We run aerial mapping crews and build our own field equipment. We need a twin-motor fixed-wing survey UAV that crews can carry in a van and fly from farm strips.

1. Volume is 60 aircraft a year. It is a middle-priced product: cost matters, but not ahead of reliable flying.
2. Ready to fly with our mapping camera, it weighs no more than 6.0 kg. It must also lift 0.8 kg of payload in the camera's place.
3. The camera weighs 0.15 kg and looks straight down. Its body is 56 x 58 mm and 30 mm high, with a lens 40 mm across and 24 mm long. It is held by two M3 threads in its underside, 50 mm apart.
4. It surveys at 18 m/s for at least 30 minutes. It runs on 22.2 V lithium packs, with 1,200 W of motor power in all.
5. It takes off and lands on its own wheels on mown grass. Stall speed is at most 15 m/s, and the propellers clear the ground by at least 150 mm when parked.
6. The structure takes 3.5 g in gusts and a 3 g landing, both with full payload.
7. Each control surface and the steered wheel get 1.7 N m of peak torque at the hinge.
8. Span is at most 3.3 m. With the wings off, no piece is longer than 1.6 m.
9. A crew member can change battery and camera with the wings on, using one small hand tool.
10. One person can cut power to both motors from outside, without tools and clear of the propellers.
11. It works in dry weather from 0 to 40 °C, and stands in full sun between flights.
12. Our workshop makes small batches in plastics, wood and light metal. It can't laminate carbon, but finished parts may be bought in.

**Design reasoning**

Positions are in millimetres: x aft from the wing's leading edge at the root, y to the right, z up from the ground.

**What the loads come to**

1. I size the structure for 7.5 kg, not 6.0. Skins that this workshop can make are heavier than carbon laminate, and my estimate is 6.87 kg with the camera, or 7.52 kg with full payload. At 3.5 g the wing lifts 7.52 x 9.81 x 3.5 = 258 N. In a 3 g landing each main wheel takes 7.52 x 9.81 x 3 / 2 = 111 N.

**A long wing that comes apart**

2. The span is 3.0 m and the root chord 250, which gives about 0.60 m². With a lift coefficient of 1.2, assumed, the stall is √(2 x 74 / (1.225 x 0.60 x 1.2)) = 13 m/s. A 2.2 m wing of the same area would be handier, but its induced drag is (3.0 / 2.2)² = 1.9 times as high. The full 3.3 m would save a sixth of that drag and load the roots a tenth more, so I stop short of it.

3. Each wing slides onto two carbon joiners, 19.9 and 9.8 across, and an M4 thumb screw draws it home. At 3.5 g a wing lifts 116 N, centred about 670 outboard of the pod's side wall, which is 78 N m there. The main joiner's modulus is 362 mm³, so alone it sees 215 MPa.

4. The 22 mm main spar ends at y 482 and a 14 x 12 tube carries on to y 940. Where the smaller tube stands alone it bears 33 N m / 124 mm³ = 266 MPa if the skins carry nothing. This is the spar's hardest-worked place.

5. The skins are 0.5 mm ASA on rigid foam. Ribs alone would leave so thin a sheet free to buckle between them. Solid cores would weigh about 1 kg (0.007 m³ at 150 kg/m³), so cells are routed from their flat sides, leaving a roof of about 1.5 under the skin at each cell's shallowest corner.

**One pod for camera, wing and wheels**

6. A single boom carries the tail. Twin booms behind the motors would hang the tail on the removable wings, and it would have to come apart with them. The boom is a bought carbon tube, tapering from 36 to 30.

7. The camera sits at x 35, near the centre of mass at about x 79. Full payload then moves the centre only 0.65 x 44 / 7.5 = 4 mm. In the nose at x -300 it would move it 33 mm. The 0.9 kg battery goes in the nose and balances the tail.

8. Two plywood side walls at y ±45 take the joiners, landing gear, payload floor and boom frames, so the main loads meet in two flat parts. The formed shells are bonded round them.

9. The stabiliser has 0.098 m² at an arm of 0.70 m. Its volume ratio is 0.098 x 0.70 / (0.60 x 0.21) = 0.54. A small, empty blister sits under the boom.

**Two direct drives**

10. Each propeller, 12 x 6 inches, runs straight on a 600 W outrunner of 500 rpm/V. At 9,000 rpm its pitch speed is 150 x 0.152 = 23 m/s, enough margin over 18, so a gearbox would add parts for no need. The motor gives 0.019 N m per ampere: the 0.8 N m peak takes 42 A, within the 60 A controller. The shaft runs in two 695 ball bearings.

11. The controller hangs in an open trough under the nacelle, with its fins in the propeller's wash. The propellers turn opposite ways, so one of them tends to undo its right-hand nut. Two set screws lock each nut.

**Standing on grass**

12. I choose a nose wheel. With a tail wheel the main legs must stand ahead of the centre of mass, where the lens looks out between x 10 and 60. The main axles are at x 158, so by estimate the aircraft stays on its wheels with battery and canopy off.

13. The main legs are 7075-T6 plate, 6.35 thick, and serve as the springs. From the outer bolt to the tyre's contact is 368: 111 x 368 / 239 mm³ = 171 MPa through the bolt hole, against a yield of about 500.

14. The nose leg is an 11.1 mm 7075 bar with a short fork of 5 mm spring wire. It takes about 50 N at 3 g. With its 20° rake that bends the bar by 50 x sin 20° x 306 = 5.2 N m, or 39 MPa. The fork works harder: its side stands 29 off the axis, so it sees about 50 x 29 / 12.3 mm³ = 118 MPa, or some 130 with the rake's share, against a yield above 1,000 for spring steel.

**Five equal linkages**

15. One servo type, 1.08 N m, works every axis through a 14 mm arm and a 22 mm horn: 1.08 x 22 / 14 = 1.70 N m peak and 0.55 rated. The linkage gains torque toward both ends of travel. At 25 m/s, with a hinge coefficient of 0.3, assumed, the elevator needs 0.39 N m and an aileron 0.31.

**Power, leads and the stop**

16. The battery holds 22.2 x 9 = 200 Wh. With a lift-to-drag ratio of 10 and a drive efficiency of 0.5, both assumed, cruise at full payload takes 74 x 18 / 10 / 0.5 = 266 W, plus about 25 W for electronics. Using 80% gives 33 minutes.

17. Current for motors and servos passes through a pull-out key low on the right flank. The key's end is 210 inboard of the propeller tips and about 180 behind them.

18. Wing leads run inside the cores to plugs that mate as the wings slide on. Tail leads run in the boom. No lead crosses a moving joint, and none but its own passes over the camera. Two short hoses join the pitot probe to its sensor.

**Making sixty a year**

- Pod and wing skins: ASA formed in hollow tools, then routed. Each half must lift out, so the wing splits at its chord plane and the pod is rounded at crown and keel. Thicker glue beads take up scatter in the sheet.
- Fairings, nacelles, tail surfaces and small brackets: printed in PA12, with no tooling. Closed hollows get holes to let the powder out.
- Frames, walls and floors: laser-cut plywood, slotted together.
- Ailerons: cedar. Hinge spars: spruce.
- Firewalls, propeller adapters and nuts: turned 6061. Gear plate and steering arm: milled 6061.
- Main legs: laser-cut, with a rolled bow and a pressed knee. The knee needs a wide round bar on the punch, which is tooling for this part.
- Power board: our own, in FR4.
- Bought: motors, controllers, propellers, servos, carbon tubes, battery, other electronics, wheels and fasteners.

**Assembly and service**

1. Slot frames, floors and walls together, bolt in the gear plate, add the deck and bond on both shells.
2. Bond fairings, boom and finished tail. Keys in the boom's ends set the tail square.
3. Fit nose gear, legs and electronics.
4. Strap in the battery before the wings go on, as the bare pod otherwise sits on its tail.
5. Close spars and leads between the cores, bond on the skins, then fit nacelle, aileron and drive.
6. Slide on the wings, fit the camera and covers, then the propellers, and the key last.

In the field, one screw and a magnet free the canopy for the battery. Three screws free the rear cover, and the camera's two are reached through the belly.

**Check against the brief**

- 6.0 kg ready to fly: missed, estimated at 6.87 kg. Would you accept that, or pay for bought wings in carbon and a bought pod in glass fibre, since carbon would screen the receivers inside it? Whether such wings and pod can save the 0.87 kg has to be worked out first.
- 0.8 kg payload: to be tested. The centre of mass then lies far forward, near x 75, and the battery can't go further aft. Whether the elevator can still raise the nose at take-off must be calculated before that test.
- Camera fit: met. Screw holes are 50 apart and the lens hole is 41. The view is to be tested: the antenna hangs 57 behind the lens's axis and comes into sight from about 30° off straight down. If the camera's field reaches that far, the antenna must move.
- 18 m/s for 30 minutes: to be tested; 33 estimated.
- 22.2 V and 1,200 W: met, 2 x 600 W.
- Take-off and landing on mown grass: to be tested.
- Stall at 15 m/s: to be tested; 13 estimated.
- Propeller clearance of 150: met, about 219 less a little flex in the nose leg. The nose wheel stands level with the propellers, so the main legs' sag hardly lowers them.
- 3.5 g: to be tested. In hot sun the skin over the widest foam cell has little margin against buckling. The wings are painted white, as navy would make them hotter still, and the load test is run on a sun-hot wing. If the skin buckles there, the cell must be divided.
- 3 g landing: to be tested as a whole. The legs reach a third of yield.
- 1.7 N m at the hinges: delivered at all five. The rudder is to be tested, as it may yield if blocked near its trailing edge at full torque. Whether its 0.9 wall must be thicker, and by how much, is to be settled by calculation before release.
- Span and longest piece: met, 3.0 m and 1,402 mm.
- Battery and camera change: met, with one 2 mm hex key.
- Outside stop: missed. The key needs no tool, but it is clear of the propellers only if reached from behind, under the wing; a hand from the front passes close to them. The key and its socket must move aft of the wing. How their longer leads get there clear of the compass, and what they add in weight, has to be worked out first.
- 0 to 40 °C in sun: to be tested, with the skins in mind. The battery is open too: what it still gives at 0 °C, and how hot it gets in the navy pod, need working out.
- No carbon laminating: met; the carbon parts are bought.
- Plastics, wood and light metal only: missed by the axles and the nose fork, which are steel. They must be bought in finished.
- Price, and the hours for sixty a year: not costed.

In the model below the key hasn't been moved yet. The aircraft can't be released until it is, the calculations above are done, the tests are passed and the weight is settled.

design.py (build123d, millimetres) builds the pieces and their assembly, and ends with product, the parts list, where each made piece names the folder of its shop programs. Its other words: bodies: what moves as one, the first standing still; joins: how the copies of a body hold; joints: a tree, each at 0 in the pose drawn; loops: pins that close a linkage; rolls: how it runs on the floor; cables: drawn only; order: each copy with the way it comes from, and how far; show: about six seconds of the product at work; along: threaded on before the wire is fixed; carries: the load of its use; yearly: how many are made in a year; spec: the ratings, loads, sizes and flows of such a product; drives: what moves each axis; tools: tool points with their payload; balances: it walks, flies, swims or balances. Part 1 of 4:

FILE: design.py
"""Twin-motor fixed-wing survey UAV.

Sizes are in the aircraft's axes: x aft from the wing's leading edge, y to the right wing, z up from the floor.
PARKED stands it on the floor with its nose toward +y.
"""

import math
from functools import cache

from build123d import *


BOND = 0.1  # glue line between cut or printed faces
SKIN_BOND = 0.18  # glue line on the free side and the rim of a formed skin
RIB_EASE, FRAME_EASE = 0.12, 0.3  # ribs bear at the nose and frames at the bilge; elsewhere a thicker bead takes up the skin's scatter
PRINT_WALL = 1.2
PLY = 3
SIDES = (1, -1)  # right, left

# Wing, in its own frame: the chord lies in z = 0
WING_Z, INCIDENCE = 385, 2
CHORD, ROOT_Y, TIP_Y = 250, 120, 1500
SWEEP_RUN, SWEEP_POWER = 1420, 1.8  # the leading edge curves back to a straight trailing edge
WING_SKIN, EDGE_HALF = 0.5, 1.1
WING_STATIONS = (*range(ROOT_Y, 1381, 60), 1420, 1450, 1470, 1487, TIP_Y)
HINGE_X, HINGE_Z, HINGE_TILT = 200, 2, 2.5
WEB_X, WEB_HALF, WEB_CAMBER = 193, 5.1, 2.2  # the section keeps its depth along the hinge spar
AILERON_FROM, AILERON_TO, AILERON_HALF, END_GAP = 180, 1255, 5, 1
AILERON_Y, AILERON_LENGTH = (AILERON_FROM + AILERON_TO) / 2, AILERON_TO - AILERON_FROM
AILERON_HINGES = (-500, -250, 0, 250, 500)  # from its middle
WEB_FACE, WEB_FRONT, WEB_REAR = 187.8, (-6, 5.4), (-4.7, 4.8)  # the hinge spar's upright front face, and its depth there and at the hinge
ROUTER_R = 2
# Tubes: x, z, outside, bore, from y, to y. The outer spar is telescoped into the main one
MAIN_SPAR = (82, 3.3, 22, 20, ROOT_Y, 482)
OUTER_SPAR = (*MAIN_SPAR[:2], 14, 12, 404, 940)
REAR_SLEEVE = (158, 3.1, 12, 10, ROOT_Y, 304)
JOINERS = ((MAIN_SPAR, 19.9, 17, 400), (REAR_SLEEVE, 9.8, 8, 280))  # sleeve, ground outside, bore, half length; the rear one's greater play takes up the spacing
JOINER_END_PLAY, LEAD_IN, FERRULE_LAND, FERRULE_WAIST = 0.5, 0.5, 22, 16.6
RIB, ROOT_RIB, NOSE_RIB_END = 3, 6, 104
RIB_Y = {"root": ROOT_Y, "nacelle": 461, "motor": MAIN_SPAR[5]}
WEB_HALF_LENGTH = AILERON_Y - ROOT_Y - ROOT_RIB - BOND  # the hinge spar butts on the root rib
# The cores bear both skins from nose to hinge spar and from root to tip, and bed the tubes
CORE_Y, CORE_NOSE, CORE_TAIL = (ROOT_Y + ROOT_RIB + BOND, 1490), 3, 215
CORE_R, CORE_ROOF, CORE_WALL = 5, 1.5, 3
# Rows of cells: from y, to y, from x, to x, how many. The first three are the lead way
CORE_CELLS = ((130, 470, 36, 68, 1), (476, 745, 47, 72, 1), (693, 742, 92, 131, 1),
              (142, 308, 14, 33, 1), (311, 458, 19, 33, 1), (142, 311, 96, 149, 2), (130, 311, 167, 185, 1), (314, 458, 96, 185, 3), (488, 690, 92, 185, 3),
              (745, 860, 92, 185, 3), (748, 860, 56, 72, 1), (863, 985, 92, 185, 3), (988, 1110, 92, 185, 3), (1113, 1220, 112, 185, 2), (1223, 1310, 134, 185, 2))
LEAD_CROSSING = (700, 716, 62, 102, 1)  # in the lower core, under the outer spar
SERVO_BAY_X, SERVO_BAY_HALF, SERVO_BAY_TOP = 125.5, 24.5, 6.8
WING_BOLT_X, WING_BOLT_Z, WING_BOLT_LENGTH, WING_BOLT_END, WAVE_WASHER = 130, 3, 93, 35, 0.5  # a thumb screw that stays in the pod when the wing is off
RETAINER, RETAINER_Y, RETAINER_POCKET = (9, 0.5), 119, (10, 11)  # it backs off 10 in its pocket, which frees the tee nut
WING_PLUG_X, WING_PLUG_Z, WING_PLUG = 42, 2.5, (30, 12, 14)
LEAD_NOTCH = (18, 16)  # in the leading edge, inside the nacelle
CHEEK, CHEEK_X, CHEEK_Z = 2.5, (-6, 33), (-5.5, 7.5)  # two reach through the notch and carry the nacelle on its ribs
# Root fairing: y, and how far it swells ahead, behind, above and below the wing's section
FAIRING = ((ROOT_Y, 0, 0, 0, 0), (110, 1, 0.5, 0.5, 0.5), (100, 6, 2, 2, 2.5), (90, 16, 6, 4.5, 6), (80, 30, 12, 5, 10), (66, 46, 20, 5, 14))
FAIRING_SLEEVES = (*((*sleeve[:2], d + 3 * BOND, sleeve[2] + wall) for (sleeve, d, *_), wall in zip(JOINERS, (1.4, 2.4))), (WING_BOLT_X, WING_BOLT_Z, 4.5, 11.4))  # x, z, bore, outside
FAIRING_TAIL = 220  # behind this the thin trailing edge stands clear of the shell and takes no load
LEAD_WAY, POWDER_HOLES = 20, (108, 143, 180)  # an XT60 plug, 18.1 across its corners, passes fairing and shell

# Nacelle and drive, in the wing's frame. Rows: x, half width, bottom, top, widest line
MOTOR_Y, THRUST_Z, FIREWALL_X = 473, -21, -116.5
NACELLE = ((-115, 24, -45, 3, -21), (-100, 24, -45, 4, -21), (-45, 22, -41, 10, -16), (-10, 19, -29, 14, -6), (20, 15, -19, 17, 2), (50, 9, -8, 19.5, 9), (70, 5, 6, 19.8, 14), (86, 2, 13, 18.8, 16))
# The speed controller hangs in an open trough under the nacelle, its fins in the propeller's wash and its plugs in reach
ESC_X, ESC_Z, ESC_TILT, ESC, ESC_FIN, ESC_FINS, ESC_SCREW_X = -59, -25, -7, (52, 25, 9), (1.2, 8), (4.5, 8.2, 11.9), (-14, 14)
TROUGH_X, TROUGH_HALF, TROUGH_R, ESC_SHELF = (-44, 52), 14.5, 6, 1.5
ESC_PLUG, PHASE_PLUG, PHASE_PIN, PHASE_PITCH = (18, 8, 12), (5, 14), (3.5, 7), 6
MOTOR_D, MOTOR_LENGTH, SHAFT_D, SHAFT_END, MOTOR_WINDOWS = 48, 48, 5, 68, 8
MOTOR_PCD, MOTOR_VENT_R, MOTOR_VENT_D, MOTOR_VENTS = 25, 13.5, 7.5, (90, 180, 270)  # four M3 on a 25 cross, the outrunner standard
MOTOR_BEARINGS, PHASE_HOLE_R, PHASE_HOLE_D = (1, 32), 12.5, 9.8  # all three leads leave by one hole at the bottom, so the vents stay open
FIREWALL_LIP, FIREWALL_WEB, FIREWALL_LENGTH, SPIGOT_D, FIREWALL_BORE, FIREWALL_EYE = 1.5, 3.5, 11, 44.6, 36, 12
FIREWALL_SCREW_Z, FIREWALL_SCREWS, FIREWALL_PAD_R = -6.5, (-65, 0, 65), 24.6  # degrees from straight down
ADAPTER_D, ADAPTER_NECK, ADAPTER_FLANGE_D, ADAPTER_FLARE, ADAPTER_LENGTH, ADAPTER_BORE = 22, 24, 25, 35, 39, 22
ADAPTER_PCD, ADAPTER_SEAT, ADAPTER_COUNTERBORE, ADAPTER_FIT = 15, 30.5, 5.8, SHAFT_D + 0.02  # four M3 bolt it to the bell, and the shaft centres it
STUD_D, STUD_PITCH, STUD_LENGTH, STUD_THREAD = 8, 1.25, 21, 11  # M8 propeller standard
SPINNER_D, SPINNER_BAND, SPINNER_LENGTH, TOMMY_Z, TOMMY_D, TOMMY_DEEP = 22, 8, 19, 3, 3, 4
SPINNER_THREAD, SPINNER_HOLE = 13.5, 15.5  # the tap's lead of three pitches runs out beyond the stud's end
PROP_PITCH, PROP_HUB_D, PROP_HUB, PROP_LEAN = 152, 22, 12, (-8, 1)
BLADE = ((7, 13, 9), (22, 15, 6), (42, 23, 4.2), (68, 27, 3.2), (98, 24, 2.4), (126, 17, 1.7), (144, 10, 1.2), (152.4, 4, 0.8))  # radius, chord, thickness

# Pod. Rows as for the nacelle
NOSE_X, POD_END, CAP_END = -484, 334, 342
POD = ((-450, 27, 329, 388, 354), (-420, 38, 323, 406, 360), (-364, 54, 316, 432, 369), (-264, 70, 312, 462, 380), (-144, 80, 310, 475, 387), (-4, 88, 310, 467, 390),
       (116, 92, 310, 453, 391), (216, 94, 324, 434, 392), (276, 85, 349, 429, 397), (314, 66, 370, 427, 401), (POD_END, 45, 380, 426, 403))
CAP = (CAP_END, 27, 383, 423.5, 403)
POD_FULLNESS = (2.35, 3.1)  # above and below the widest line; 2 is an ellipse
POD_SKIN, SEAM_Z, SEAM_X, SEAM = 1.2, 408, -48, 0.3
COVER_SCREWS = ((-82, 0), (-15, 0), (223, 81), (223, -81))
BRIDGE_WIDE, BRIDGE_DEEP = 16, 5
MAGNET_X, MAGNET_D, MAGNET_H, MAGNET_PROUD = -380, 10, 3, 1  # about 18 N against 5 N of suction and weight; the deck's magnet also centres the canopy
STRUT_PORT, LENS_PORT, GEAR_PORT, PROBE_PORT, ANTENNA_PORT = (-110.5, 18), (50, 62), (49, 106), 18, 12  # openings in the belly
KEEL_WIDE, KEEL_T, KEEL_RIM, KEEL_EASE = 24, 0.9, 8, 0.24  # strips that lap the seam between the shells
KEELS = {"nose": (NOSE_X, -121), "belly": (-99, 131), "tail": (186, 326)}
KEEL_LANDS = {"nose": (-442, -422), "belly": (-85, -5), "tail": (308, 326)}  # where each bears on the shells; the rest lies in a thicker bead
DECK_Z, DECK_TOP = SEAM_Z - PLY, SEAM_Z
WALL_Y = 45
FRAMES = {"nose": (-368, None), "front": (-128, 362), "gear": (107, 362), "boom": (212, 368), "tail": (288, 388)}  # front face, height of the halving joint
FRAME_T = {name: PLY for name in FRAMES} | {"front": 2 * PLY}  # the front one carries the nose leg
FRAME_RIM, BOOM_EAR, SLOT_PLAY, BILGE = 12, 29, 0.2, 10
TRAY_Z, TRAY_HALF, TAB = 330, 40, 20
BATTERY, BATTERY_X, STRAP = (88, 72, 66), -176, (20, 1.2)  # a block of four cells by three, well aft: the centre of mass is at a fifth of the mean chord
PAD, PAD_Y = (140, 16, 2.5), 27  # hook and loop, which holds the battery fore and aft
STRAP_NOTCHES, TRAY_WINDOWS = (-242, -198, -154), ((-352, -258), (-246, -148))  # with a strap moved to the first notch, the battery goes 44 further forward
STRAP_X, STRAP_LENGTH = STRAP_NOTCHES[1:], 400  # round battery and tray, and on over itself to close
FLOOR_Z, FLOOR_X, FLOOR_TABS = 321, (-24, 104), (0, 80)
SHELF_Z, SHELF_X, SHELF_TABS, SHELF_TAB = 338, (113, 209), (122, 198), 14
CAMERA_X, CAMERA, LENS, CAMERA_SCREW_Y = 35, (56, 58, 30), (40, 24), 25
DAMPERS, DAMPER_HOLE, DAMPER_GAP, PAYLOAD_PLATE = (56, 68), 6, 12, (70, 82, 1.52)
PITOT_AT, BUTTON_AT, BUTTON_REACH = (-14, -23), (-14, 23), 16  # the button stands 6 proud of the belly
ARMING_AT, ARMING_FLANGE, ARMING_SCREW_Z, ARMING_PORT, ARMING_GRIP = (-30, 356), (26, 4), 9, 25, 56  # low on the right flank, under the wing
ANTENNA_X, ANTENNA, ANTENNA_STUD = 92, (8, 100), (6.35, 0.706, 9)  # upright under the belly, clear of boom and battery; an SMA bulkhead's 1/4-36
PILOT_X, PILOT_HOLES, GROMMET, POST = 140, 30.5, 1.2, 8  # the 30.5 square of flight controllers
BOARD_X, BOARD, BOARD_R, BOARD_HOLES, HEADER_AT, OUTLET_AT = -102, (88, 84, 1.6), 3, (64, 74), (31.5, 26), (35, -26)
BATTERY_SOCKET, MOTOR_SOCKET, MOTOR_SOCKET_Y = (22, 22, 11), (17, 16, 8.5), 10  # XT90 and XT60
BATTERY_PINS, MOTOR_PINS = (-25, 10.9, 3.8), (29.5, 7.2, 2.7)  # x, pitch, hole
LOOP_AT, LOOP_PITCH, LOOP_HOLE, LOOP_BEND = (-9, 0), 14, 4.4, 17  # the two leads to the arming socket
GPS_AT, RECEIVER_AT, RADIO_AT, REGULATOR_AT, AIRSPEED_AT = (189, 0), (140, -62), (140, 62), (84, -62), (-50, 345)

# Boom and tail
BOOM_Z, BOOM_FROM, BOOM_TO, BOOM_WALL, SOCKET_D = 403, 212, 750, 1, 39
BOOM_D, BOOM_END_D, BOOM_TAPER = 36, 30, (400, 610)
BLISTER = ((428, 3, 384, 392, 388), (445, 10, 375, 396, 388), (468, 13, 369, 398, 388), (490, 10, 375, 396, 389), (508, 3, 385, 393, 389))
BLISTER_PEG = (468, 6)  # x, and the boom's hole
BOOM_KEY, SOCKET_KEY = (4, 6), (4, 2)  # a notch in each end of the boom, and a rib on its socket, set the tail square to the wing
TAIL_CONE = ((672, 16.5, 386.5, 419.5, 403), (698, 18.5, 385.5, 426, 404), (730, 20.5, 384.5, 436, 406), (765, 21, 385.5, 442, 410), (806, 16.5, 398, 444, 419), (837.5, 9, 411, 438, 424))
TAIL_Z, STAB_X, FIN_X, TAIL_WALL, TAIL_EDGE_HALF = 422, 840, 825, 0.9, 0.9
# Each surface has its hinge on its own y axis: span, leading edge ahead of the hinge and half thickness there at root and tip, chord behind it
STAB = dict(span=278, lead=(124, 71), half=(5.4, 4), chord=78, ribs=(28, 130, 228), spar=(-230, 230), hinges=(100, 245), servo=40)
FIN = dict(span=284, lead=(120, 20), half=(5.4, 3.4), chord=72, ribs=(30, 120, 208), spar=(-14, 210), hinges=(39, 148, 258), servo=48)
RUDDER_FOOT, RUDDER_TOP, ELEVATOR_RAKE, CORNER_R = (25, 60), 275, 6, 7  # foot at the hinge and at the trailing edge; top at the trailing edge
TAIL_SPAR_X, TAIL_SPAR_D, TAIL_SPAR_BORE, TAIL_LEAD_X = -17, 6, 4, 762

# Hinges and linkages, about a hinge on the y axis with the arms toward -z
HINGE_D, HINGE_REACH, HINGE_FACE, NOSE_LAND, NOSE_BEVEL, HINGE_SINK = 3, 11, -2.2, 1, 3.8, 6.5
SERVO, SERVO_X, SERVO_Y, SHAFT_X, LUG_X = (30, 35.5, 10), -48, 7, -58, (-66.5, -29.5)
LUG_Y, LEAD_Y, PLUG_WAY = 25, 38, 10  # a servo's three-pin plug passes its lead ways
ARM_R, HORN_R, ARM_Y, HORN_T, HORN_TAB, HORN_DEEP = 14, 22, 2.5, 3.04, (6, 22), 1.4
BALL_HALF = 2.5
LINK_Y = ARM_Y + HORN_T + BALL_HALF  # the links' screws face away from the tail cone
HORN_SLOT = 3.2
COVER, COVER_Y = (50, 47, 1.2), 21.5
SERVO_TILT = {"wing": -6.5, "tail": -1.5, "nose": 0}  # lays each servo along its skin
ROD_LENGTH, LINK_LENGTH = 40, 15

GEAR_X = 158
GEAR_CHEEK, GEAR_CHEEK_TOP, WALL_BOLTS, WALL_BOLT_Z = 3.5, 41, (-15, 0, 15), 34  # a cheek laps each side wall and is bolted through it
GEAR_Z, GEAR_PLATE, GEAR_BOLTS = 315, (46, 2 * (WALL_Y + PLY + BOND + GEAR_CHEEK), 10), (13, 38)
GEAR_POCKETS, GEAR_POCKET = (-12.5, 12.5), (14, 86, 8)
LEG_T, LEG_WIDE, LEG_FROM, LEG_FLAT = 6.35, (41, 27), 2, 62  # sinks 11 when parked; a third of yield in a 3 g landing with full payload
BOW_R, BOW_ANGLE, CAMBER = 280, 45, 10
KNEE_R, FOOT = 54, 8  # a wide knee behind the wheel, which 7075-T6 takes cold, and the flat from it to the axle
KNEE_ANGLE = 90 + CAMBER - BOW_ANGLE
WHEEL_D, NOSE_WHEEL_D, WHEEL_WIDE, RIM_D = 100, 76, 22, 48
AXLE_HOLE, AXLE_WASHER = 5.3, 1
AXLE_D, AXLE_COLLAR, AXLE_STUD, AXLE_PLAY, AXLE_TIP, CLIP_D, CLIP_SLOT = 5, (11, 4), 14, 0.3, 2, 3.2, 0.7
STEER_X, STEER_Z, RAKE = -94, 356, 20  # the nose leg stands ahead of the wing
STRUT_D, STRUT_TOP, STRUT_PLAY = 11.1, 32, 0.4  # a stiff bar down to the wheel's fork
FORK_D, FORK_BEND_R, FORK_JOG, JOG_ANGLE, FORK_SIDE, FORK_AXLE, FORK_NECK = 5, 10, 29, 50, 30, 39, 2
FORK_SOCKET, FORK_FIT, FORK_SCREWS = 22, FORK_D + 0.02, (7, 15)  # from the strut's foot
FORK_FLAT, FLAT_LENGTH = 2.1, 13  # for the two set screws, from the fork's axis
STEER_HUB, STEER_HUB_FLAT, STEER_SCREW_Y, STEER_END_R, STEER_FIT = (18, 10), 8.4, 9, 3.5, STRUT_D + 0.1
STEER_LUGS, STEER_LUG_D, STEER_GUSSETS = ((-32, 2.3), (12.7, 36)), 19, (-24, 22)
MOUNT_HALF, MOUNT_SCREWS = 29, [(y, z) for y in (-24, 24) for z in (342, 388)]
MOUNT_X, MOUNT_KEY_Z = FRAMES["front"][0] + FRAME_T["front"], 377

sin = lambda degrees: math.sin(math.radians(degrees))
cos = lambda degrees: math.cos(math.radians(degrees))
BASED = (Align.CENTER, Align.CENTER, Align.MIN)
HUNG = (Align.CENTER, Align.CENTER, Align.MAX)
ALONG_X, ALONG_Y = Rot(0, 90, 0), Rot(-90, 0, 0)  # turn a piece's z to +x or +y
FLIP = Rot(180, 0, 0)

LEG_STRAIGHT = (GEAR_Z - LEG_T - BOW_R * (1 - cos(BOW_ANGLE)) - KNEE_R * (cos(BOW_ANGLE) + sin(CAMBER)) - FOOT * cos(CAMBER)
                - (LEG_T + AXLE_COLLAR[1] + WHEEL_WIDE / 2) * sin(CAMBER) - (WHEEL_D - WHEEL_WIDE) / 2 * cos(CAMBER) - WHEEL_WIDE / 2) / sin(BOW_ANGLE)
STRUT_DROP = (STEER_Z - NOSE_WHEEL_D / 2) / cos(RAKE)
JOG_STRAIGHT = (FORK_JOG - 2 * FORK_BEND_R * (1 - cos(JOG_ANGLE))) / sin(JOG_ANGLE)
STRUT_FOOT = FORK_BEND_R + FORK_SIDE + 2 * FORK_BEND_R * sin(JOG_ANGLE) + JOG_STRAIGHT * cos(JOG_ANGLE) + FORK_NECK - STRUT_DROP

PARKED = Rot(0, 0, -90)
WING = Pos(0, 0, WING_Z) * Rot(0, INCIDENCE, 0)
HINGE_LINE = Pos(HINGE_X, 0, HINGE_Z) * Rot(0, HINGE_TILT, 0)
STAB_AT = Pos(STAB_X, 0, TAIL_Z)
FIN_AT = Pos(FIN_X, 0, TAIL_Z) * Rot(90, 0, 0)
STEERING = Plane((STEER_X, 0, STEER_Z), x_dir=(-cos(RAKE), 0, sin(RAKE)), z_dir=(0, 1, 0)).location
SPINNER_LOCKS = [Pos(0, 0, TOMMY_Z + 0.5) * Rot(90 * side, 0, 0) for side in SIDES]
NACELLE_AXIS = Plane((FIREWALL_X, 0, THRUST_Z), x_dir=(0, 0, -1), z_dir=(-1, 0, 0)).location  # z forward, x down
ESC_AT = Pos(ESC_X, 0, ESC_Z) * Rot(0, ESC_TILT, 0)
ESC_PORT = Plane((ESC[0] / 2, 0, -ESC[2] / 2), x_dir=(0, 1, 0), z_dir=(1, 0, 0)).location
PHASE_PORTS = [Pos(-ESC[0] / 2, k * PHASE_PITCH, -ESC[2] / 2) * Rot(0, -90, 0) for k in (-1, 0, 1)]
ARMING = Plane((ARMING_AT[0], WALL_Y, ARMING_AT[1]), x_dir=(1, 0, 0), z_dir=(0, 1, 0)).location  # inside the right wall, z outward


# ---------------------------------------------------------------- shared shapes

def block(xs, ys, zs, mode=Mode.ADD):
    """A box between the given limits."""
    with Locations((min(xs), min(ys), min(zs))):
        Box(abs(xs[1] - xs[0]), abs(ys[1] - ys[0]), abs(zs[1] - zs[0]), align=Align.MIN, mode=mode)


def post(d, z0, z1, mode=Mode.ADD):
    """A cylinder on the local z axis."""
    with Locations((0, 0, min(z0, z1))):
        Cylinder(d / 2, abs(z1 - z0), align=BASED, mode=mode)


def window(xs, ys, r=0, mode=Mode.SUBTRACT):
    """A rectangle between the given limits."""
    with Locations((sum(xs) / 2, sum(ys) / 2)):
        size = abs(xs[1] - xs[0]), abs(ys[1] - ys[0])
        RectangleRounded(*size, r, mode=mode) if r else Rectangle(*size, mode=mode)


def turned(*profile):
    """A solid of revolution about z from (radius, z) corners."""
    with BuildPart() as part:
        with BuildSketch(Plane.XZ):
            Polygon(*profile, align=None)
        revolve(axis=Axis.Z)
    return part.part


def tube(outside, bore, length):
    with BuildPart() as part:
        post(outside, 0, length)
        post(bore, 0, length, Mode.SUBTRACT)
    return part.part


def mirrored(piece):
    with BuildPart() as part:
        add(mirror(piece, Plane.XZ, mode=Mode.PRIVATE))
    return part.part


def curve(points, closed=False):
    return Edge.make_spline([Vector(p) for p in points], periodic=closed, parameters=list(range(len(points) + closed)))


def closed_face(edge, *corners):
    """The face between a curve and straight lines from its end through the corners back to its start."""
    path = [edge @ 1, *map(Vector, corners), edge @ 0]
    return Face(Wire([edge, *(Edge.make_line(a, b) for a, b in zip(path, path[1:]))]))


def slice_of(solid, plane):
    """The section of a solid, laid flat."""
    return plane.to_local_coords((solid & Face.make_rect(4000, 4000, plane)).faces()[0])


def oval(x, half, bottom, top, mid, fullness=(2, 2)):
    """A body's section across x."""
    points = []
    for k in range(24):
        across, up = sin(15 * k), -cos(15 * k)
        n = 2 + (fullness[up < 0] - 2) * abs(across) ** 0.7  # round at crown and keel, for draft
        r = (abs(across) ** n + abs(up) ** n) ** (-1 / n)
        points.append((x, half * r * across, mid + (top - mid if up > 0 else mid - bottom) * r * up))
    return Face(Wire([curve(points, closed=True)]))


def faired(rows, count):
    """Rows at even steps along curves that pass through the given ones and never overshoot them."""
    steps = [math.hypot(b[0] - a[0], max(abs(v - u) for u, v in zip(a[1:], b[1:]))) ** 0.5 for a, b in zip(rows, rows[1:])]
    rates = [[(v - u) / h for u, v in zip(a, b)] for a, b, h in zip(rows, rows[1:], steps)]
    slopes = [rates[0], *([2 * p * q / (p + q) if p * q > 0 else 0 for p, q in zip(a, b)] for a, b in zip(rates, rates[1:])), rates[-1]]
    out = []
    for i in range(count):
        s, k = i * sum(steps) / (count - 1), 0
        while k < len(steps) - 1 and s > steps[k]:
            s, k = s - steps[k], k + 1
        t, h = s / steps[k], steps[k]
        out.append([(1 + 2 * t) * (1 - t) ** 2 * a + t * (1 - t) ** 2 * h * p + t * t * (3 - 2 * t) * b + t * t * (t - 1) * h * q for a, b, p, q in zip(rows[k], rows[k + 1], slopes[k], slopes[k + 1])])
    return out


def inset_rows(rows, wall):
    """The same rows one wall further in."""
    out = []
    for k, row in enumerate(rows):
        a, b = rows[max(k - 1, 0)], rows[min(k + 1, len(rows) - 1)]
        step = [wall * math.hypot(1, (b[i] - a[i]) / (b[0] - a[0])) for i in (1, 2, 3)]
        out.append((row[0], row[1] - step[0], row[2] + step[1], row[3] - step[2], row[4]))
    return out


def lofted(rows, count=14, fullness=(2, 2), ahead=()):
    with BuildPart() as part:
        loft([oval(*row, fullness) for row in (*ahead, *faired(rows, count))])
    return part.part


def thickness(f):
    """Half thickness of a four-digit aerofoil with a slimmer rear, at the share f of its chord."""
    return 5 * (0.2969 * math.sqrt(f) - 0.126 * f - 0.3516 * f**2 + 0.2843 * f**3 - 0.1036 * f**4) * (1 - f * f / 2)


def camber(f):
    return 1 - ((f - 0.4) / (0.4 if f < 0.4 else 0.6)) ** 2


def surface_points(lead, chord, height, inset, end=1):
    """Points on one side of an aerofoil, from the nose to the share end of its chord, moved inward by inset."""
    at = lambda f: Vector(lead + chord * f, height(f))
    points = [(lead + inset, 0)]
    for k in range(1, 13):
        f = end * (1 - cos(7.5 * k))
        way = (at(f) - at(f - 1e-5)).normalized()
        point = at(f) + Vector(way.Y, -way.X) * inset
        if inset > 0 and f < 0.2:  # a nose that is sharper than the inset
            point = Vector(max(point.X, lead + inset + 0.7 * chord * f), max(point.Y, 0.4 * height(f)))
        points.append((lead + chord * end - inset if k == 12 else point.X, point.Y))
    return points


# ---------------------------------------------------------------- wing

def leading_edge(y):
    return CHORD * (1 - math.sqrt(1 - (max(y - ROOT_Y, 0) / SWEEP_RUN) ** SWEEP_POWER))


def wing_side(y, side, inset=0, end=1):
    """(x, z) along the upper (1) or lower (-1) surface."""
    lead = leading_edge(y)
    chord = CHORD - lead
    share = max((WEB_X - lead) / chord, 0.6)
    depth, arch = min(WEB_HALF / thickness(share), 0.125 * chord), min(WEB_CAMBER / camber(share), 0.02 * chord)
    height = lambda f: side * arch * camber(f) + depth * thickness(f) + EDGE_HALF * f + 0.4 * math.sqrt(f) * (1 - f) ** 2
    return [(x, side * (z + SKIN_BOND / 2)) for x, z in surface_points(lead, chord, height, inset, end)]


def wing_section(y, inset, at, swell=(0, 0, 0, 0), ease=0):
    """The whole section at y, drawn at y = at, swollen ahead, behind, above and below. An inner one stops short of the trailing edge."""
    ahead, behind, above, below = swell
    points = []
    for side, rise in ((1, above), (-1, below)):
        end = 0.85 if inset > 0 else 1
        row = wing_side(y, side, inset, end)[:5] + wing_side(y, side, inset + ease, end)[5:]
        points.append([(x - ahead + (ahead + behind) * x / CHORD, at, z + side * rise * min(k / 4, 1) ** 0.8) for k, (x, z) in enumerate(row)])
    return closed_face(curve(points[0][::-1] + points[1][1:]))


@cache
def wing_half(side, inset=0, skirt=0, past=0):
    """The right wing above or below its chord plane; a skirt runs on beyond that plane, and past beyond the root."""
    sections = []
    for station in WING_STATIONS:
        y = {ROOT_Y: ROOT_Y - past, TIP_Y: TIP_Y - inset}.get(station, station)
        points = [(x, y, z) for x, z in wing_side(station, side, inset)]
        lean = skirt / 10
        sections.append(closed_face(curve(points), (points[-1][0] + lean, y, side * (SKIN_BOND / 2 - skirt)), *([(points[0][0] - lean, y, side * (SKIN_BOND / 2 - skirt))] if skirt else [])))
    with BuildPart() as part:
        loft(sections)
    return part.part


def skin_trim(side):
    """What is routed out of a wing skin: aileron, lead notch and, underneath, the servo's opening."""
    with BuildSketch() as sketch:
        window((HINGE_X, CHORD + 10), (AILERON_FROM - END_GAP, AILERON_TO + END_GAP), ROUTER_R, Mode.ADD)
        with Locations((leading_edge(MOTOR_Y), MOTOR_Y)):
            RectangleRounded(2 * LEAD_NOTCH[1], LEAD_NOTCH[0], 2 * ROUTER_R)
        if side < 0:
            with Locations((HINGE_X + SERVO_X + 0.5, AILERON_Y)):
                RectangleRounded(COVER[0] + 1.6, COVER[1] + 1.2, ROUTER_R)
    return sketch.sketch


@cache
def wing_skin(side):
    with BuildPart() as part:
        add(wing_half(side))
        add(wing_half(side, WING_SKIN, 1, 1), mode=Mode.SUBTRACT)
        extrude(skin_trim(side), 30, both=True, mode=Mode.SUBTRACT)
    return part.part


def make_right_upper_skin():
    return wing_skin(1)


def make_right_lower_skin():
    return wing_skin(-1)


def make_left_upper_skin():
    return mirrored(wing_skin(1))


def make_left_lower_skin():
    return mirrored(wing_skin(-1))


def make_rib(name):
    """The root rib, or one of the two nose ribs that carry a nacelle on the main spar."""
    y, thick = RIB_Y[name], ROOT_RIB if name == "root" else RIB
    with BuildPart() as part:
        with BuildSketch():
            add(Plane.XZ.to_local_coords(wing_section(y + thick, WING_SKIN + SKIN_BOND, at=0, ease=RIB_EASE)))
            for x, z, outside, *_ in (MAIN_SPAR, REAR_SLEEVE):
                with Locations((x, z)):
                    Circle(outside / 2 + BOND, mode=Mode.SUBTRACT)
            if name == "root":
                with Locations((WING_PLUG_X, WING_PLUG_Z)):
                    Rectangle(WING_PLUG[0] + 2 * BOND, WING_PLUG[1] + 2 * BOND, mode=Mode.SUBTRACT)
                with Locations((WING_BOLT_X, WING_BOLT_Z)):
                    Circle(2.75, mode=Mode.SUBTRACT)  # M4 tee nut
            else:
                window((NOSE_RIB_END, CHORD), (-20, 20))
                ends = CHEEK_X[1] + 2, MAIN_SPAR[0] - MAIN_SPAR[2] / 2 - 6
                with Locations((sum(ends) / 2, 2)):
                    SlotOverall(ends[1] - ends[0], 12, mode=Mode.SUBTRACT)  # lead way
        extrude(amount=thick)
    return part.part


def core_surface(side):
    return wing_half(side, WING_SKIN + BOND, 1, 1)


def servo_bay():
    """(x limits, y limits) of the pocket for the aileron's servo frame, which opens toward the hinge spar."""
    return (SERVO_BAY_X - BOND, WEB_FACE + 2 * CORE_R), (AILERON_Y - SERVO_BAY_HALF - BOND, AILERON_Y + SERVO_BAY_HALF + BOND)


def core_plan(side):
    """A core's outline, notched for hinge spar, nose ribs, wing plug, tee nut and, underneath, the servo. Glue fills the nose ahead of it."""
    root, tip = CORE_Y
    with BuildSketch() as sketch:
        with BuildLine():
            nose = Spline([(leading_edge(y) + CORE_NOSE, y) for y in (root, *WING_STATIONS[1:-2], tip)])
            Polyline(nose @ 1, (CORE_TAIL, tip), (CORE_TAIL, root), nose @ 0)
        make_face()
        window((WEB_FACE - BOND, CHORD), (0, AILERON_Y + WEB_HALF_LENGTH + CORE_R), CORE_R)
        window((-CHORD, NOSE_RIB_END + CORE_R + 1), (RIB_Y["nacelle"] - BOND, RIB_Y["motor"] + RIB + BOND), CORE_R)
        for x, half, reach in ((WING_PLUG_X, WING_PLUG[0] / 2 + 1.5, ROOT_Y + WING_PLUG[2]), (WING_BOLT_X, 9, root + 1)):
            window((x - half, x + half), (0, reach + CORE_R), CORE_R)
        if side < 0:
            window(*servo_bay(), CORE_R)
    return sketch.sketch


def core_depth(x, y, side):
    """From the chord plane to the core's curved face."""
    points = wing_side(y, side, WING_SKIN + BOND)
    (x0, z0), (x1, z1) = next(pair for pair in zip(points, points[1:]) if pair[1][0] >= x)
    return side * (z0 + (z1 - z0) * (x - x0) / (x1 - x0))


def core_cells(side):
    """(x limits, y limits, depth) of the pockets in a core's flat face: each leaves a roof under the skin."""
    cells = [(*servo_bay(), SERVO_BAY_TOP + BOND)] if side > 0 else []
    for *ys, front, rear, count in CORE_CELLS if side > 0 else (*CORE_CELLS, LEAD_CROSSING):
        pitch = (rear - front + CORE_WALL) / count
        for k in range(count):
            xs = round(front + k * pitch), round(front + (k + 1) * pitch) - CORE_WALL
            cells.append((xs, ys, round(min(core_depth(x, y, side) for x in xs for y in ys) - CORE_ROOF, 1)))
    return cells


def core_beds(side):
    """(x, depth of the axis, radius, from y, to y) of the tubes' beds, which end round."""
    bay = RIB_Y["nacelle"] + RIB + 6
    spans = (MAIN_SPAR, ROOT_Y, bay), (OUTER_SPAR, bay, OUTER_SPAR[5] + 1), (REAR_SLEEVE, ROOT_Y, REAR_SLEEVE[5] + 1)
    return [(x, side * z, outside / 2 + BOND, start, end) for (x, z, outside, *_), start, end in spans]


@cache
def wing_core(side):
    with BuildPart() as part:
        extrude(core_plan(side).moved(Pos(0, 0, side * BOND / 2)), 30, dir=(0, 0, side))
        add(core_surface(side), mode=Mode.INTERSECT)
        for xs, ys, depth in core_cells(side):
            with BuildSketch():
                window(xs, ys, CORE_R, Mode.ADD)
            extrude(amount=side * depth, mode=Mode.SUBTRACT)
        for x, depth, radius, start, end in core_beds(side):
            with BuildSketch(Plane.XZ.offset(-end)) as bed:
                with Locations((x, side * (depth - radius))):
                    SlotCenterToCenter(2 * radius, 2 * radius, rotation=90)
            extrude(amount=end - start, mode=Mode.SUBTRACT)
            revolve(split(bed.sketch, Plane.YZ.offset(x), mode=Mode.PRIVATE), Axis((x, end, 0), (0, 0, 1)), 180, mode=Mode.SUBTRACT)
    return part.part


def make_right_upper_core():
    return wing_core(1)


def make_right_lower_core():
    return wing_core(-1)


def make_left_upper_core():
    return mirrored(wing_core(1))


def make_left_lower_core():
    return mirrored(wing_core(-1))


def make_spar_ferrule():
    """Centres the outer spar in the main one, and its floor stops the joiner. z = 0 is the shoulder on the main spar's end."""
    land, waist, bore, collar = MAIN_SPAR[3] / 2 - BOND, FERRULE_WAIST / 2, OUTER_SPAR[2] / 2 + BOND, MAIN_SPAR[2] / 2
    end, floor = JOINERS[0][3] + JOINER_END_PLAY - MAIN_SPAR[5], OUTER_SPAR[4] - MAIN_SPAR[5]
    return turned((4, end), (land - LEAD_IN, end), (land, end + LEAD_IN), (land, end + FERRULE_LAND), (waist, end + FERRULE_LAND + 2), (waist, -FERRULE_LAND - 2), (land, -FERRULE_LAND), (land, 0),
                  (collar, 0), (collar, RIB), (bore + LEAD_IN, RIB), (bore, RIB - LEAD_IN), (bore, floor), (4, floor))


def make_joiner_stop(sleeve):
    with BuildPart() as part:
        post(sleeve[3] - 2 * BOND, 0, PLY)
    return part.part


def web_section():
    front = lambda z: (round((WEB_FACE - HINGE_X - z * sin(HINGE_TILT)) / cos(HINGE_TILT), 2), z)
    return [front(WEB_FRONT[0]), (HINGE_FACE, WEB_REAR[0]), (HINGE_FACE, WEB_REAR[1]), front(WEB_FRONT[1])]


def flap_section(chord, half, edge=0.8):
    """A control surface behind its hinge: a bevelled nose and a straight wedge."""
    return [(NOSE_LAND, -1), (NOSE_BEVEL, -half), (chord, -edge), (chord, edge), (NOSE_BEVEL, half), (NOSE_LAND, 1)]


def hinge_holes(ys, way):
    """Holes for hinge points, ahead of the hinge (-1) or behind it (1), where they are sunk for the knuckle."""
    with Locations([Pos(0, y, 0) * Rot(0, 90 * way, 0) for y in ys]):
        post(HINGE_D + BOND, 0, HINGE_REACH + 2, Mode.SUBTRACT)
        if way > 0:
            with Locations((0, 0, NOSE_LAND)):
                Cone(HINGE_SINK / 2, 0, HINGE_SINK / 2, align=BASED, mode=Mode.SUBTRACT)
                post(HINGE_SINK, -1, 0, Mode.SUBTRACT)


def horn_slot(y):
    with Locations((sum(HORN_TAB) / 2, y + ARM_Y + HORN_T / 2, HORN_DEEP + BOND)):
        Box(HORN_TAB[1] - HORN_TAB[0], HORN_SLOT, 10, align=HUNG, mode=Mode.SUBTRACT)
        with GridLocations(HORN_TAB[1] - HORN_TAB[0], 0, 2, 1):
            post(HORN_SLOT, -10, 0, Mode.SUBTRACT)


def make_hinge_spar():
    with BuildPart() as part:
        with BuildSketch(Plane.XZ):
            Polygon(*web_section(), align=None)
        extrude(amount=WEB_HALF_LENGTH, both=True)
        hinge_holes(AILERON_HINGES, -1)
    return part.part


def make_aileron():
    with BuildPart() as part:
        with BuildSketch(Plane.XZ):
            Polygon(*flap_section(CHORD - HINGE_X, AILERON_HALF), align=None)
        extrude(amount=AILERON_LENGTH / 2, both=True)
        hinge_holes(AILERON_HINGES, 1)
        horn_slot(-COVER_Y)
    return part.part


@cache
def make_right_fairing():
    """Blends the wing into the pod. Its three sleeves pass through the shell and bear on the side wall."""
    face = ROOT_Y - BOND
    with BuildPart() as flange:
        add(pod_body(-BOND - PRINT_WALL).moved(WING.inverse()))
        for x, d in ((WING_PLUG_X, LEAD_WAY), *((x, 8) for x in POWDER_HOLES)):
            with Locations(Pos(x, 0, WING_PLUG_Z) * ALONG_Y):
                post(d, 0, ROOT_Y, Mode.SUBTRACT)
    with BuildPart() as room:
        loft([wing_section(ROOT_Y, PRINT_WALL * (1 + k / 5), min(y, face - 2) - (k == len(FAIRING) - 1), swell) for k, (y, *swell) in enumerate(FAIRING)])
        with Locations((WING_PLUG_X, face, WING_PLUG_Z)):
            Box(WING_PLUG[0] + 4, 2 * WING_PLUG[2], WING_PLUG[1] + 4, mode=Mode.SUBTRACT)
        with Locations([(x, face, 0) for x, *_ in FAIRING_SLEEVES]):
            Box(2, 2 * ROOT_Y, CHORD, mode=Mode.SUBTRACT)
        add(flange.part, mode=Mode.SUBTRACT)
    with BuildPart() as part:
        loft([wing_section(ROOT_Y, 0, min(y, face), swell) for y, *swell in FAIRING])
        add(room.part, mode=Mode.SUBTRACT)
        add(pod_body(-BOND).moved(WING.inverse()), mode=Mode.SUBTRACT)
        add(split(pod_body(-5 * BOND).moved(WING.inverse()), Plane.YZ.offset(FAIRING_TAIL), mode=Mode.PRIVATE), mode=Mode.SUBTRACT)
        for x, z, bore, outside in FAIRING_SLEEVES:
            with Locations(Pos(x, 0, z) * ALONG_Y):
                post(outside, WALL_Y + PLY + BOND, face - 1)
                post(bore, 0, ROOT_Y, Mode.SUBTRACT)
        with Locations(Pos(WING_BOLT_X, 0, WING_BOLT_Z) * ALONG_Y):
            post(RETAINER_POCKET[0] + 2 * PRINT_WALL + 1, face - RETAINER_POCKET[1] - 2, face - 1)
            post(RETAINER_POCKET[0], face - RETAINER_POCKET[1], ROOT_Y, Mode.SUBTRACT)
            post(FAIRING_SLEEVES[2][2], 0, ROOT_Y, Mode.SUBTRACT)
        with Locations((WING_PLUG_X, face, WING_PLUG_Z)):
            Box(WING_PLUG[0] + 2 * BOND, 2 * WING_PLUG[2] + 2, WING_PLUG[1] + 2 * BOND, mode=Mode.SUBTRACT)
    return part.part


def make_left_fairing():
    return mirrored(make_right_fairing())


# ---------------------------------------------------------------- nacelles and drives

def firewall_screw_places():
    """On the nacelle's pads, about the thrust line, z outward."""
    return [Rot(0, 0, angle) * Pos(FIREWALL_PAD_R, 0, FIREWALL_SCREW_Z) * ALONG_X for angle in FIREWALL_SCREWS]


@cache
def make_right_nacelle():
    """Slides over the leading edge. The motor's cooling air comes through the firewall and leaves by the trough, behind the speed controller."""
    cheeks = [(side * (LEAD_NOTCH[0] / 2 - BOND), side * (LEAD_NOTCH[0] / 2 - BOND - CHEEK)) for side in SIDES]
    with BuildPart() as wing:
        loft([wing_section(MOTOR_Y + y, -BOND, y) for y in (-30, 0, 30)])
    with BuildPart() as room:
        add(lofted(inset_rows(NACELLE[:5], PRINT_WALL)))
        with Locations(ESC_AT):
            block((-ESC[0] / 2, ESC[0] / 2), (-30, 30), (0, ESC_SHELF), Mode.SUBTRACT)
            with Locations([(x, 0) for x in ESC_SCREW_X]):
                post(7, 0, 9, Mode.SUBTRACT)
        with Locations(NACELLE_AXIS):
            post(MOTOR_D + 2, -FIREWALL_LENGTH, 0, Mode.SUBTRACT)
        for ys in cheeks:
            block(CHEEK_X, ys, (-50, 50), Mode.SUBTRACT)
    with BuildPart() as part:
        add(lofted(NACELLE, 18))
        with Locations([NACELLE_AXIS * place for place in firewall_screw_places()]):
            post(7, -2, 0)
        add(room.part, mode=Mode.SUBTRACT)
        add(wing.part, mode=Mode.SUBTRACT)
        for ys in cheeks:
            block(CHEEK_X, ys, CHEEK_Z)
        with Locations(NACELLE_AXIS):
            post(SPIGOT_D + 3 * BOND, -FIREWALL_LENGTH - 1, 0, Mode.SUBTRACT)
        with Locations([NACELLE_AXIS * place for place in firewall_screw_places()]):
            post(3.4, -4, 1, Mode.SUBTRACT)
        with BuildSketch(Plane(ESC_AT)):
            window(TROUGH_X, (-TROUGH_HALF, TROUGH_HALF), TROUGH_R, Mode.ADD)
        extrude(amount=-30, mode=Mode.SUBTRACT)
        with Locations([ESC_AT * Pos(x, 0, 0) for x in ESC_SCREW_X]):
            post(2.3, 0, 9, Mode.SUBTRACT)  # 2.9 tapping screw
    return part.part


def make_left_nacelle():
    return mirrored(make_right_nacelle())


def motor_openings():
    """(place, diameter) of the three vents and the leads' hole, the same in firewall and motor."""
    return [(Rot(0, 0, angle) * Pos(MOTOR_VENT_R, 0), MOTOR_VENT_D) for angle in MOTOR_VENTS] + [(Pos(PHASE_HOLE_R, 0), PHASE_HOLE_D)]


def make_firewall():
    with BuildPart() as part:
        add(turned((FIREWALL_EYE / 2, 0), (MOTOR_D / 2, 0), (MOTOR_D / 2, -FIREWALL_LIP), (SPIGOT_D / 2, -FIREWALL_LIP), (SPIGOT_D / 2, 0.5 - FIREWALL_LENGTH),
                   (SPIGOT_D / 2 - 0.5, -FIREWALL_LENGTH), (FIREWALL_BORE / 2, -FIREWALL_LENGTH), (FIREWALL_BORE / 2, -FIREWALL_WEB), (FIREWALL_EYE / 2, -FIREWALL_WEB)))
        with PolarLocations(MOTOR_PCD / 2, 4, 45):
            Hole(1.7)
        for place, d in motor_openings():
            with Locations(place):
                Hole(d / 2)
        with Locations(firewall_screw_places()):
            post(3, -8, 0, Mode.SUBTRACT)
    return part.part


def make_motor_base():
    rear, front = MOTOR_BEARINGS
    with BuildPart() as part:
        add(turned((6.5, 0), (MOTOR_D / 2, 0), (MOTOR_D / 2, 6), (8, 6), (8, front + 4), (6.5, front + 4), (6.5, front), (5.5, front), (5.5, rear + 4), (6.5, rear + 4)))
        with PolarLocations(MOTOR_PCD / 2, 4, 45):
            post(3, 0, 6, Mode.SUBTRACT)
        for place, d in motor_openings():
            with Locations(place):
                post(d, 0, 6, Mode.SUBTRACT)
        with PolarLocations(0, MOTOR_WINDOWS, 180 / MOTOR_WINDOWS):
            block((19, MOTOR_D / 2), (-5, 5), (2, 6), Mode.SUBTRACT)
    return part.part


def make_motor_winding():
    """Twelve wound teeth."""
    with BuildPart() as part:
        post(22, 12, 32)
        with PolarLocations(0, 12):
            block((10, 19), (-1.5, 1.5), (12, 32))
            block((12, 17.5), (-2.8, 2.8), (10, 34))
            block((18, 19.2), (-3.8, 3.8), (12, 32))
        post(16, 0, 40, Mode.SUBTRACT)
    return part.part


def make_motor_bell():
    """Bell with fourteen magnets, cooling holes, the shaft and four M3 for the adapter."""
    rear, front = MOTOR_BEARINGS
    r, s = MOTOR_D / 2, SHAFT_D / 2
    with BuildPart() as part:
        add(turned((0, -2), (s, -2), (s, rear - CLIP_SLOT), (CLIP_D / 2, rear - CLIP_SLOT), (CLIP_D / 2, rear), (s, rear), (s, front + 4), (3.6, front + 4), (3.6, 43), (13, 43), (r - 2, 38), (r - 2, 7),
                   (r, 7), (r, 40), (r - 3, 44), (12, MOTOR_LENGTH), (s, MOTOR_LENGTH), (s, SHAFT_END), (0, SHAFT_END)))
        with PolarLocations(0, 14):
            block((20, 22.2), (-3.5, 3.5), (12, 32))
        with PolarLocations(16, 6):
            post(7, 37, MOTOR_LENGTH, Mode.SUBTRACT)
        with PolarLocations(ADAPTER_PCD / 2, 4):
            post(3, 43, MOTOR_LENGTH, Mode.SUBTRACT)
    return part.part

def adapter_profile():
    """(radius, z) from the motor's end to the stud's."""
    body, flange, stud, tip = ADAPTER_D / 2, ADAPTER_FLANGE_D / 2, STUD_D / 2, ADAPTER_LENGTH + STUD_LENGTH
    return [(body - 0.5, 0), (body, 0.5), (body, ADAPTER_NECK), (flange, ADAPTER_FLARE), (flange, ADAPTER_LENGTH), (stud, ADAPTER_LENGTH), (stud, tip - 1), (stud - 1, tip)]


def make_adapter():
    with BuildPart() as part:
        add(turned((0, 0), *adapter_profile(), (0, ADAPTER_LENGTH + STUD_LENGTH)))
        post(ADAPTER_FIT, 0, ADAPTER_BORE, Mode.SUBTRACT)
        with PolarLocations(ADAPTER_PCD / 2, 4):
            post(3.4, 0, ADAPTER_LENGTH, Mode.SUBTRACT)
            post(ADAPTER_COUNTERBORE, ADAPTER_SEAT, ADAPTER_LENGTH, Mode.SUBTRACT)
    return part.part


def make_spinner():
    """The propeller's nut, with two holes for a pin spanner and two set screws that lock it for either hand of rotation."""
    r = SPINNER_D / 2
    with BuildPart() as part:
        with BuildSketch(Plane.XZ):
            with BuildLine():
                Polyline((0, SPINNER_LENGTH), (0, 0), (r, 0), (r, SPINNER_BAND))
                RadiusArc((r, SPINNER_BAND), (0, SPINNER_LENGTH), -r)
            make_face()
        revolve(axis=Axis.Z)
        post(STUD_D, 0, SPINNER_THREAD, Mode.SUBTRACT)
        post(STUD_D - STUD_PITCH + 0.05, 0, SPINNER_HOLE, Mode.SUBTRACT)
        with Locations([Pos(0, 0, TOMMY_Z) * Rot(0, 90 * side, 0) for side in SIDES]):
            post(TOMMY_D, r - TOMMY_DEEP, r, Mode.SUBTRACT)
        with Locations(SPINNER_LOCKS):
            post(3, 0, r, Mode.SUBTRACT)  # M3
    return part.part


@cache
def make_right_propeller():
    with BuildPart() as blade:
        for radius, chord, thick in BLADE:
            with BuildSketch(Plane.YZ.offset(radius)):
                with Locations((0, PROP_HUB / 2)):
                    Ellipse(chord / 2, thick / 2, rotation=min(math.degrees(math.atan(PROP_PITCH / (2 * math.pi * radius))), 38))
        loft()
    with BuildPart() as part:
        post(PROP_HUB_D, 0, PROP_HUB)
        with PolarLocations(0, 2):
            add(blade.part)
        post(STUD_D + 0.05, 0, PROP_HUB, Mode.SUBTRACT)
    return part.part


def make_left_propeller():
    return mirrored(make_right_propeller())


# ---------------------------------------------------------------- pod

@cache
def pod_body(inset=0):
    """The pod's outside, or the room that lies inset within it."""
    rows = inset_rows(POD, inset)
    x, half, bottom, top, mid = rows[0]
    tip = NOSE_X + inset
    nose = []
    for share in (0.1, 0.2, 0.3, 0.42, 0.55, 0.7, 0.85):
        run = share**2 * (0.75 + share / 4)
        line = mid - 7 * (1 - run)
        nose.append((tip + (x - tip) * run, half * share, line - (mid - bottom) * share, line + (top - mid) * share, line))
    return lofted(rows, 32, POD_FULLNESS, nose)


@cache
def pod_skin():
    with BuildPart() as part:
        add(pod_body())
        add(pod_body(POD_SKIN), mode=Mode.SUBTRACT)
    return part.part


def pod_room():
    return pod_body(POD_SKIN + SKIN_BOND)


@cache
def cover_screw_places():
    """On the covers, z square to the skin."""
    hits = [max(pod_body().find_intersection_points(Axis((x, y, 0), (0, 0, 1))), key=lambda hit: hit[0].Z) for x, y in COVER_SCREWS]
    return [Plane(point, z_dir=normal if normal.Z > 0 else -normal).location for point, normal in hits]


def root_holes():
    """(x, z, bore, hole in the shell) for the two joiners, the wing's stud and its leads."""
    places = [*FAIRING_SLEEVES, (WING_PLUG_X, WING_PLUG_Z, LEAD_WAY, LEAD_WAY)]
    return [((p := (WING * Pos(x, 0, z)).position).X, p.Z, bore, math.ceil(outside)) for x, z, bore, outside in places]


def shell_holes(side):
    """(place, diameter) on a shell as it lies on the right, z outward: for the fairing's sleeves, the wing's leads, the pitot probe or safety button, and the arming key."""
    arming = [(Pos(ARMING_AT[0], 94, ARMING_AT[1]) * ALONG_Y, ARMING_PORT)] if side > 0 else []
    return [(Pos(x, 97, z) * ALONG_Y, d) for x, z, _, d in root_holes()] + [(Pos(*BUTTON_AT, 308) * FLIP, PROBE_PORT), *arming]


def lens_port(grown=0, mode=Mode.ADD):
    """For the lens and, beside it, a driver to each of the camera's screws."""
    with Locations((CAMERA_X, 0)):
        SlotOverall(LENS_PORT[1] + 2 * grown, LENS_PORT[0] + 2 * grown, rotation=90, mode=mode)


def belly_trim():
    """What is routed out along the keel: for the nose leg, the antenna, the camera and the main legs."""
    with BuildSketch() as sketch:
        for x, d in (STRUT_PORT, (ANTENNA_X, ANTENNA_PORT)):
            with Locations((x, 0)):
                Circle(d / 2)
        lens_port()
        with Locations((GEAR_X, 0)):
            RectangleRounded(*GEAR_PORT, ROUTER_R)
    return sketch.sketch


def pod_shell(side):
    with BuildPart() as part:
        add(pod_skin())
        block((NOSE_X - 2, POD_END - SKIN_BOND), (SKIN_BOND / 2, 100), (300, SEAM_Z - SEAM / 2), Mode.INTERSECT)
        extrude(belly_trim(), SHELF_Z, mode=Mode.SUBTRACT)
        for place, d in shell_holes(side):
            with Locations(place):
                post(d, -20, 0, Mode.SUBTRACT)
    return part.part


def make_right_shell():
    return pod_shell(1)


def make_left_shell():
    return mirrored(pod_shell(-1))


def keel_room():
    return pod_body(POD_SKIN + SKIN_BOND + KEEL_EASE + KEEL_T)


def make_keel(name):
    """Lies in the frames' notches; each shell is bonded to half of its width."""
    with BuildPart() as part:
        with BuildSketch(Plane.XY.offset(300)):
            window(KEELS[name], (-KEEL_WIDE / 2, KEEL_WIDE / 2), mode=Mode.ADD)
            if name == "belly":
                lens_port(KEEL_RIM)
                add(belly_trim(), mode=Mode.SUBTRACT)
        blank = extrude(amount=DECK_Z - 2 - 300)
        add(pod_body(POD_SKIN + SKIN_BOND + KEEL_EASE), mode=Mode.INTERSECT)
        with BuildPart():
            add(blank)
            block(KEEL_LANDS[name], (-KEEL_WIDE, KEEL_WIDE), (300, DECK_Z), Mode.INTERSECT)
            add(pod_room(), mode=Mode.INTERSECT)
        add(keel_room(), mode=Mode.SUBTRACT)
    return part.part


def pod_cover(xs, screws):
    with BuildPart() as part:
        add(pod_skin())
        block(xs, (-100, 100), (SEAM_Z + SEAM / 2, 500), Mode.INTERSECT)
        with Locations(screws):
            post(3.4, -4, 2, Mode.SUBTRACT)
    return part.part


def make_canopy():
    return pod_cover((NOSE_X, SEAM_X - SEAM / 2), cover_screw_places()[:1])


def make_rear_cover():
    return pod_cover((SEAM_X + SEAM / 2, POD_END - SEAM), cover_screw_places()[1:])


def insert_places(screws):
    return [place * Pos(0, 0, -POD_SKIN - SKIN_BOND - 2 * BOND) for place in screws]


def bridge(x, screws):
    """An arch on the deck that carries the covers and the inserts for their screws."""
    places = insert_places(screws)
    with BuildPart() as part:
        add(pod_room())
        block((x - BRIDGE_WIDE / 2, x + BRIDGE_WIDE / 2), (-100, 100), (DECK_TOP + BOND, 500), Mode.INTERSECT)
        add(pod_body(POD_SKIN + BRIDGE_DEEP), mode=Mode.SUBTRACT)
        ends = [place.position for place in places]
        if abs(ends[0].X - ends[1].X) > BRIDGE_WIDE:
            with BuildSketch(Plane.XZ):
                Polygon(*[(p.X, p.Z - drop) for p, drop in ((ends[0], 7), (ends[1], 7), (ends[1], 0.5), (ends[0], 0.5))], align=None)
            extrude(amount=3, both=True)
        with Locations(places):
            post(9, -7, -0.4)
            post(6, -1, 0)
            post(4, -5.5, 2, Mode.SUBTRACT)  # M3 heat-set insert
        split(bisect_by=Plane.XY.offset(DECK_TOP + BOND))
    return part.part


def make_front_bridge():
    return bridge(SEAM_X, cover_screw_places()[:2])


def make_rear_bridge():
    return bridge(COVER_SCREWS[2][0], cover_screw_places()[2:])


def make_canopy_block():
    """Bonded in the canopy's nose; its magnet pulls on the one in the deck."""
    with BuildPart() as part:
        add(pod_room())
        block((MAGNET_X - 8, MAGNET_X + 8), (-9, 9), (DECK_TOP + BOND, 500), Mode.INTERSECT)
        with Locations((MAGNET_X, 0, DECK_TOP)):
            post(MAGNET_D + 2 * BOND, 0, MAGNET_PROUD + MAGNET_H + BOND, Mode.SUBTRACT)
    return part.part


def make_frame(name):
    """Drawn with the pod's y along x and its z along y."""
    x, joint = FRAMES[name]
    narrow = x if x < 0 else x + FRAME_T[name]
    with BuildPart() as part:
        with BuildSketch():
            outline = add(slice_of(pod_room(), Plane.YZ.offset(narrow)))
            bottom, half = outline.bounding_box().min.Y, outline.bounding_box().max.X
            if name not in ("nose", "tail"):  # where the pod tapers, a frame bears on one edge only
                with BuildSketch(mode=Mode.INTERSECT):
                    add(Pos(0, FRAME_EASE) * outline)
                    window((-100, 100), (bottom + BILGE, 500), mode=Mode.ADD)
                window((FRAME_EASE - half, half - FRAME_EASE), (300, 500), mode=Mode.INTERSECT)
            with BuildSketch(mode=Mode.SUBTRACT):  # notch for the keel strip
                window((-KEEL_WIDE / 2 - BOND, KEEL_WIDE / 2 + BOND), (300, bottom + BILGE), mode=Mode.ADD)
                add(Pos(0, BOND) * slice_of(keel_room(), Plane.YZ.offset(narrow)), mode=Mode.SUBTRACT)
            ear = BOOM_EAR if name in ("boom", "tail") else 0
            for side in SIDES:
                window((side * ear, side * 100), (DECK_Z - BOND, 500))
                if joint:
                    window((side * (WALL_Y - BOND), side * (WALL_Y + PLY + BOND)), (joint, 500))
                if name in ("front", "gear", "boom"):
                    window((side * (WALL_Y + 11), side * (half - 10)), (joint + 2, DECK_Z - 10), 4)
            if name in ("nose", "front"):  # the tray's tab lies on the slot's floor; in thick ply the laser needs a taller slot
                window((-TAB / 2 - BOND, TAB / 2 + BOND), (TRAY_Z - BOND, TRAY_Z + max(PLY, 0.75 * FRAME_T[name]) + BOND))
            if name == "nose":
                window((-30, 30), (TRAY_Z + FRAME_RIM, DECK_Z - FRAME_RIM), 10)
            if name == "front":
                with Locations(MOUNT_SCREWS):
                    Circle(2.25, mode=Mode.SUBTRACT)
                with Locations((0, MOUNT_KEY_Z)):
                    Circle(5, mode=Mode.SUBTRACT)
                window((-30, 30), (354, 368), 6)
            if name == "gear":
                window((-35, 35), (SHELF_Z + PLY, DECK_Z - FRAME_RIM), 10)
            if name == "boom":
                window((-35, 35), (bottom + FRAME_RIM, BOOM_Z - SOCKET_D / 2 - FRAME_RIM), 10)
            if ear:
                with Locations((0, BOOM_Z)):
                    Circle(SOCKET_D / 2 + BOND, mode=Mode.SUBTRACT)
                    window((0, SOCKET_D / 2 + SOCKET_KEY[1] + 2 * BOND), (-SOCKET_KEY[0] / 2 - BOND, SOCKET_KEY[0] / 2 + BOND))
        extrude(amount=FRAME_T[name])
    return part.part
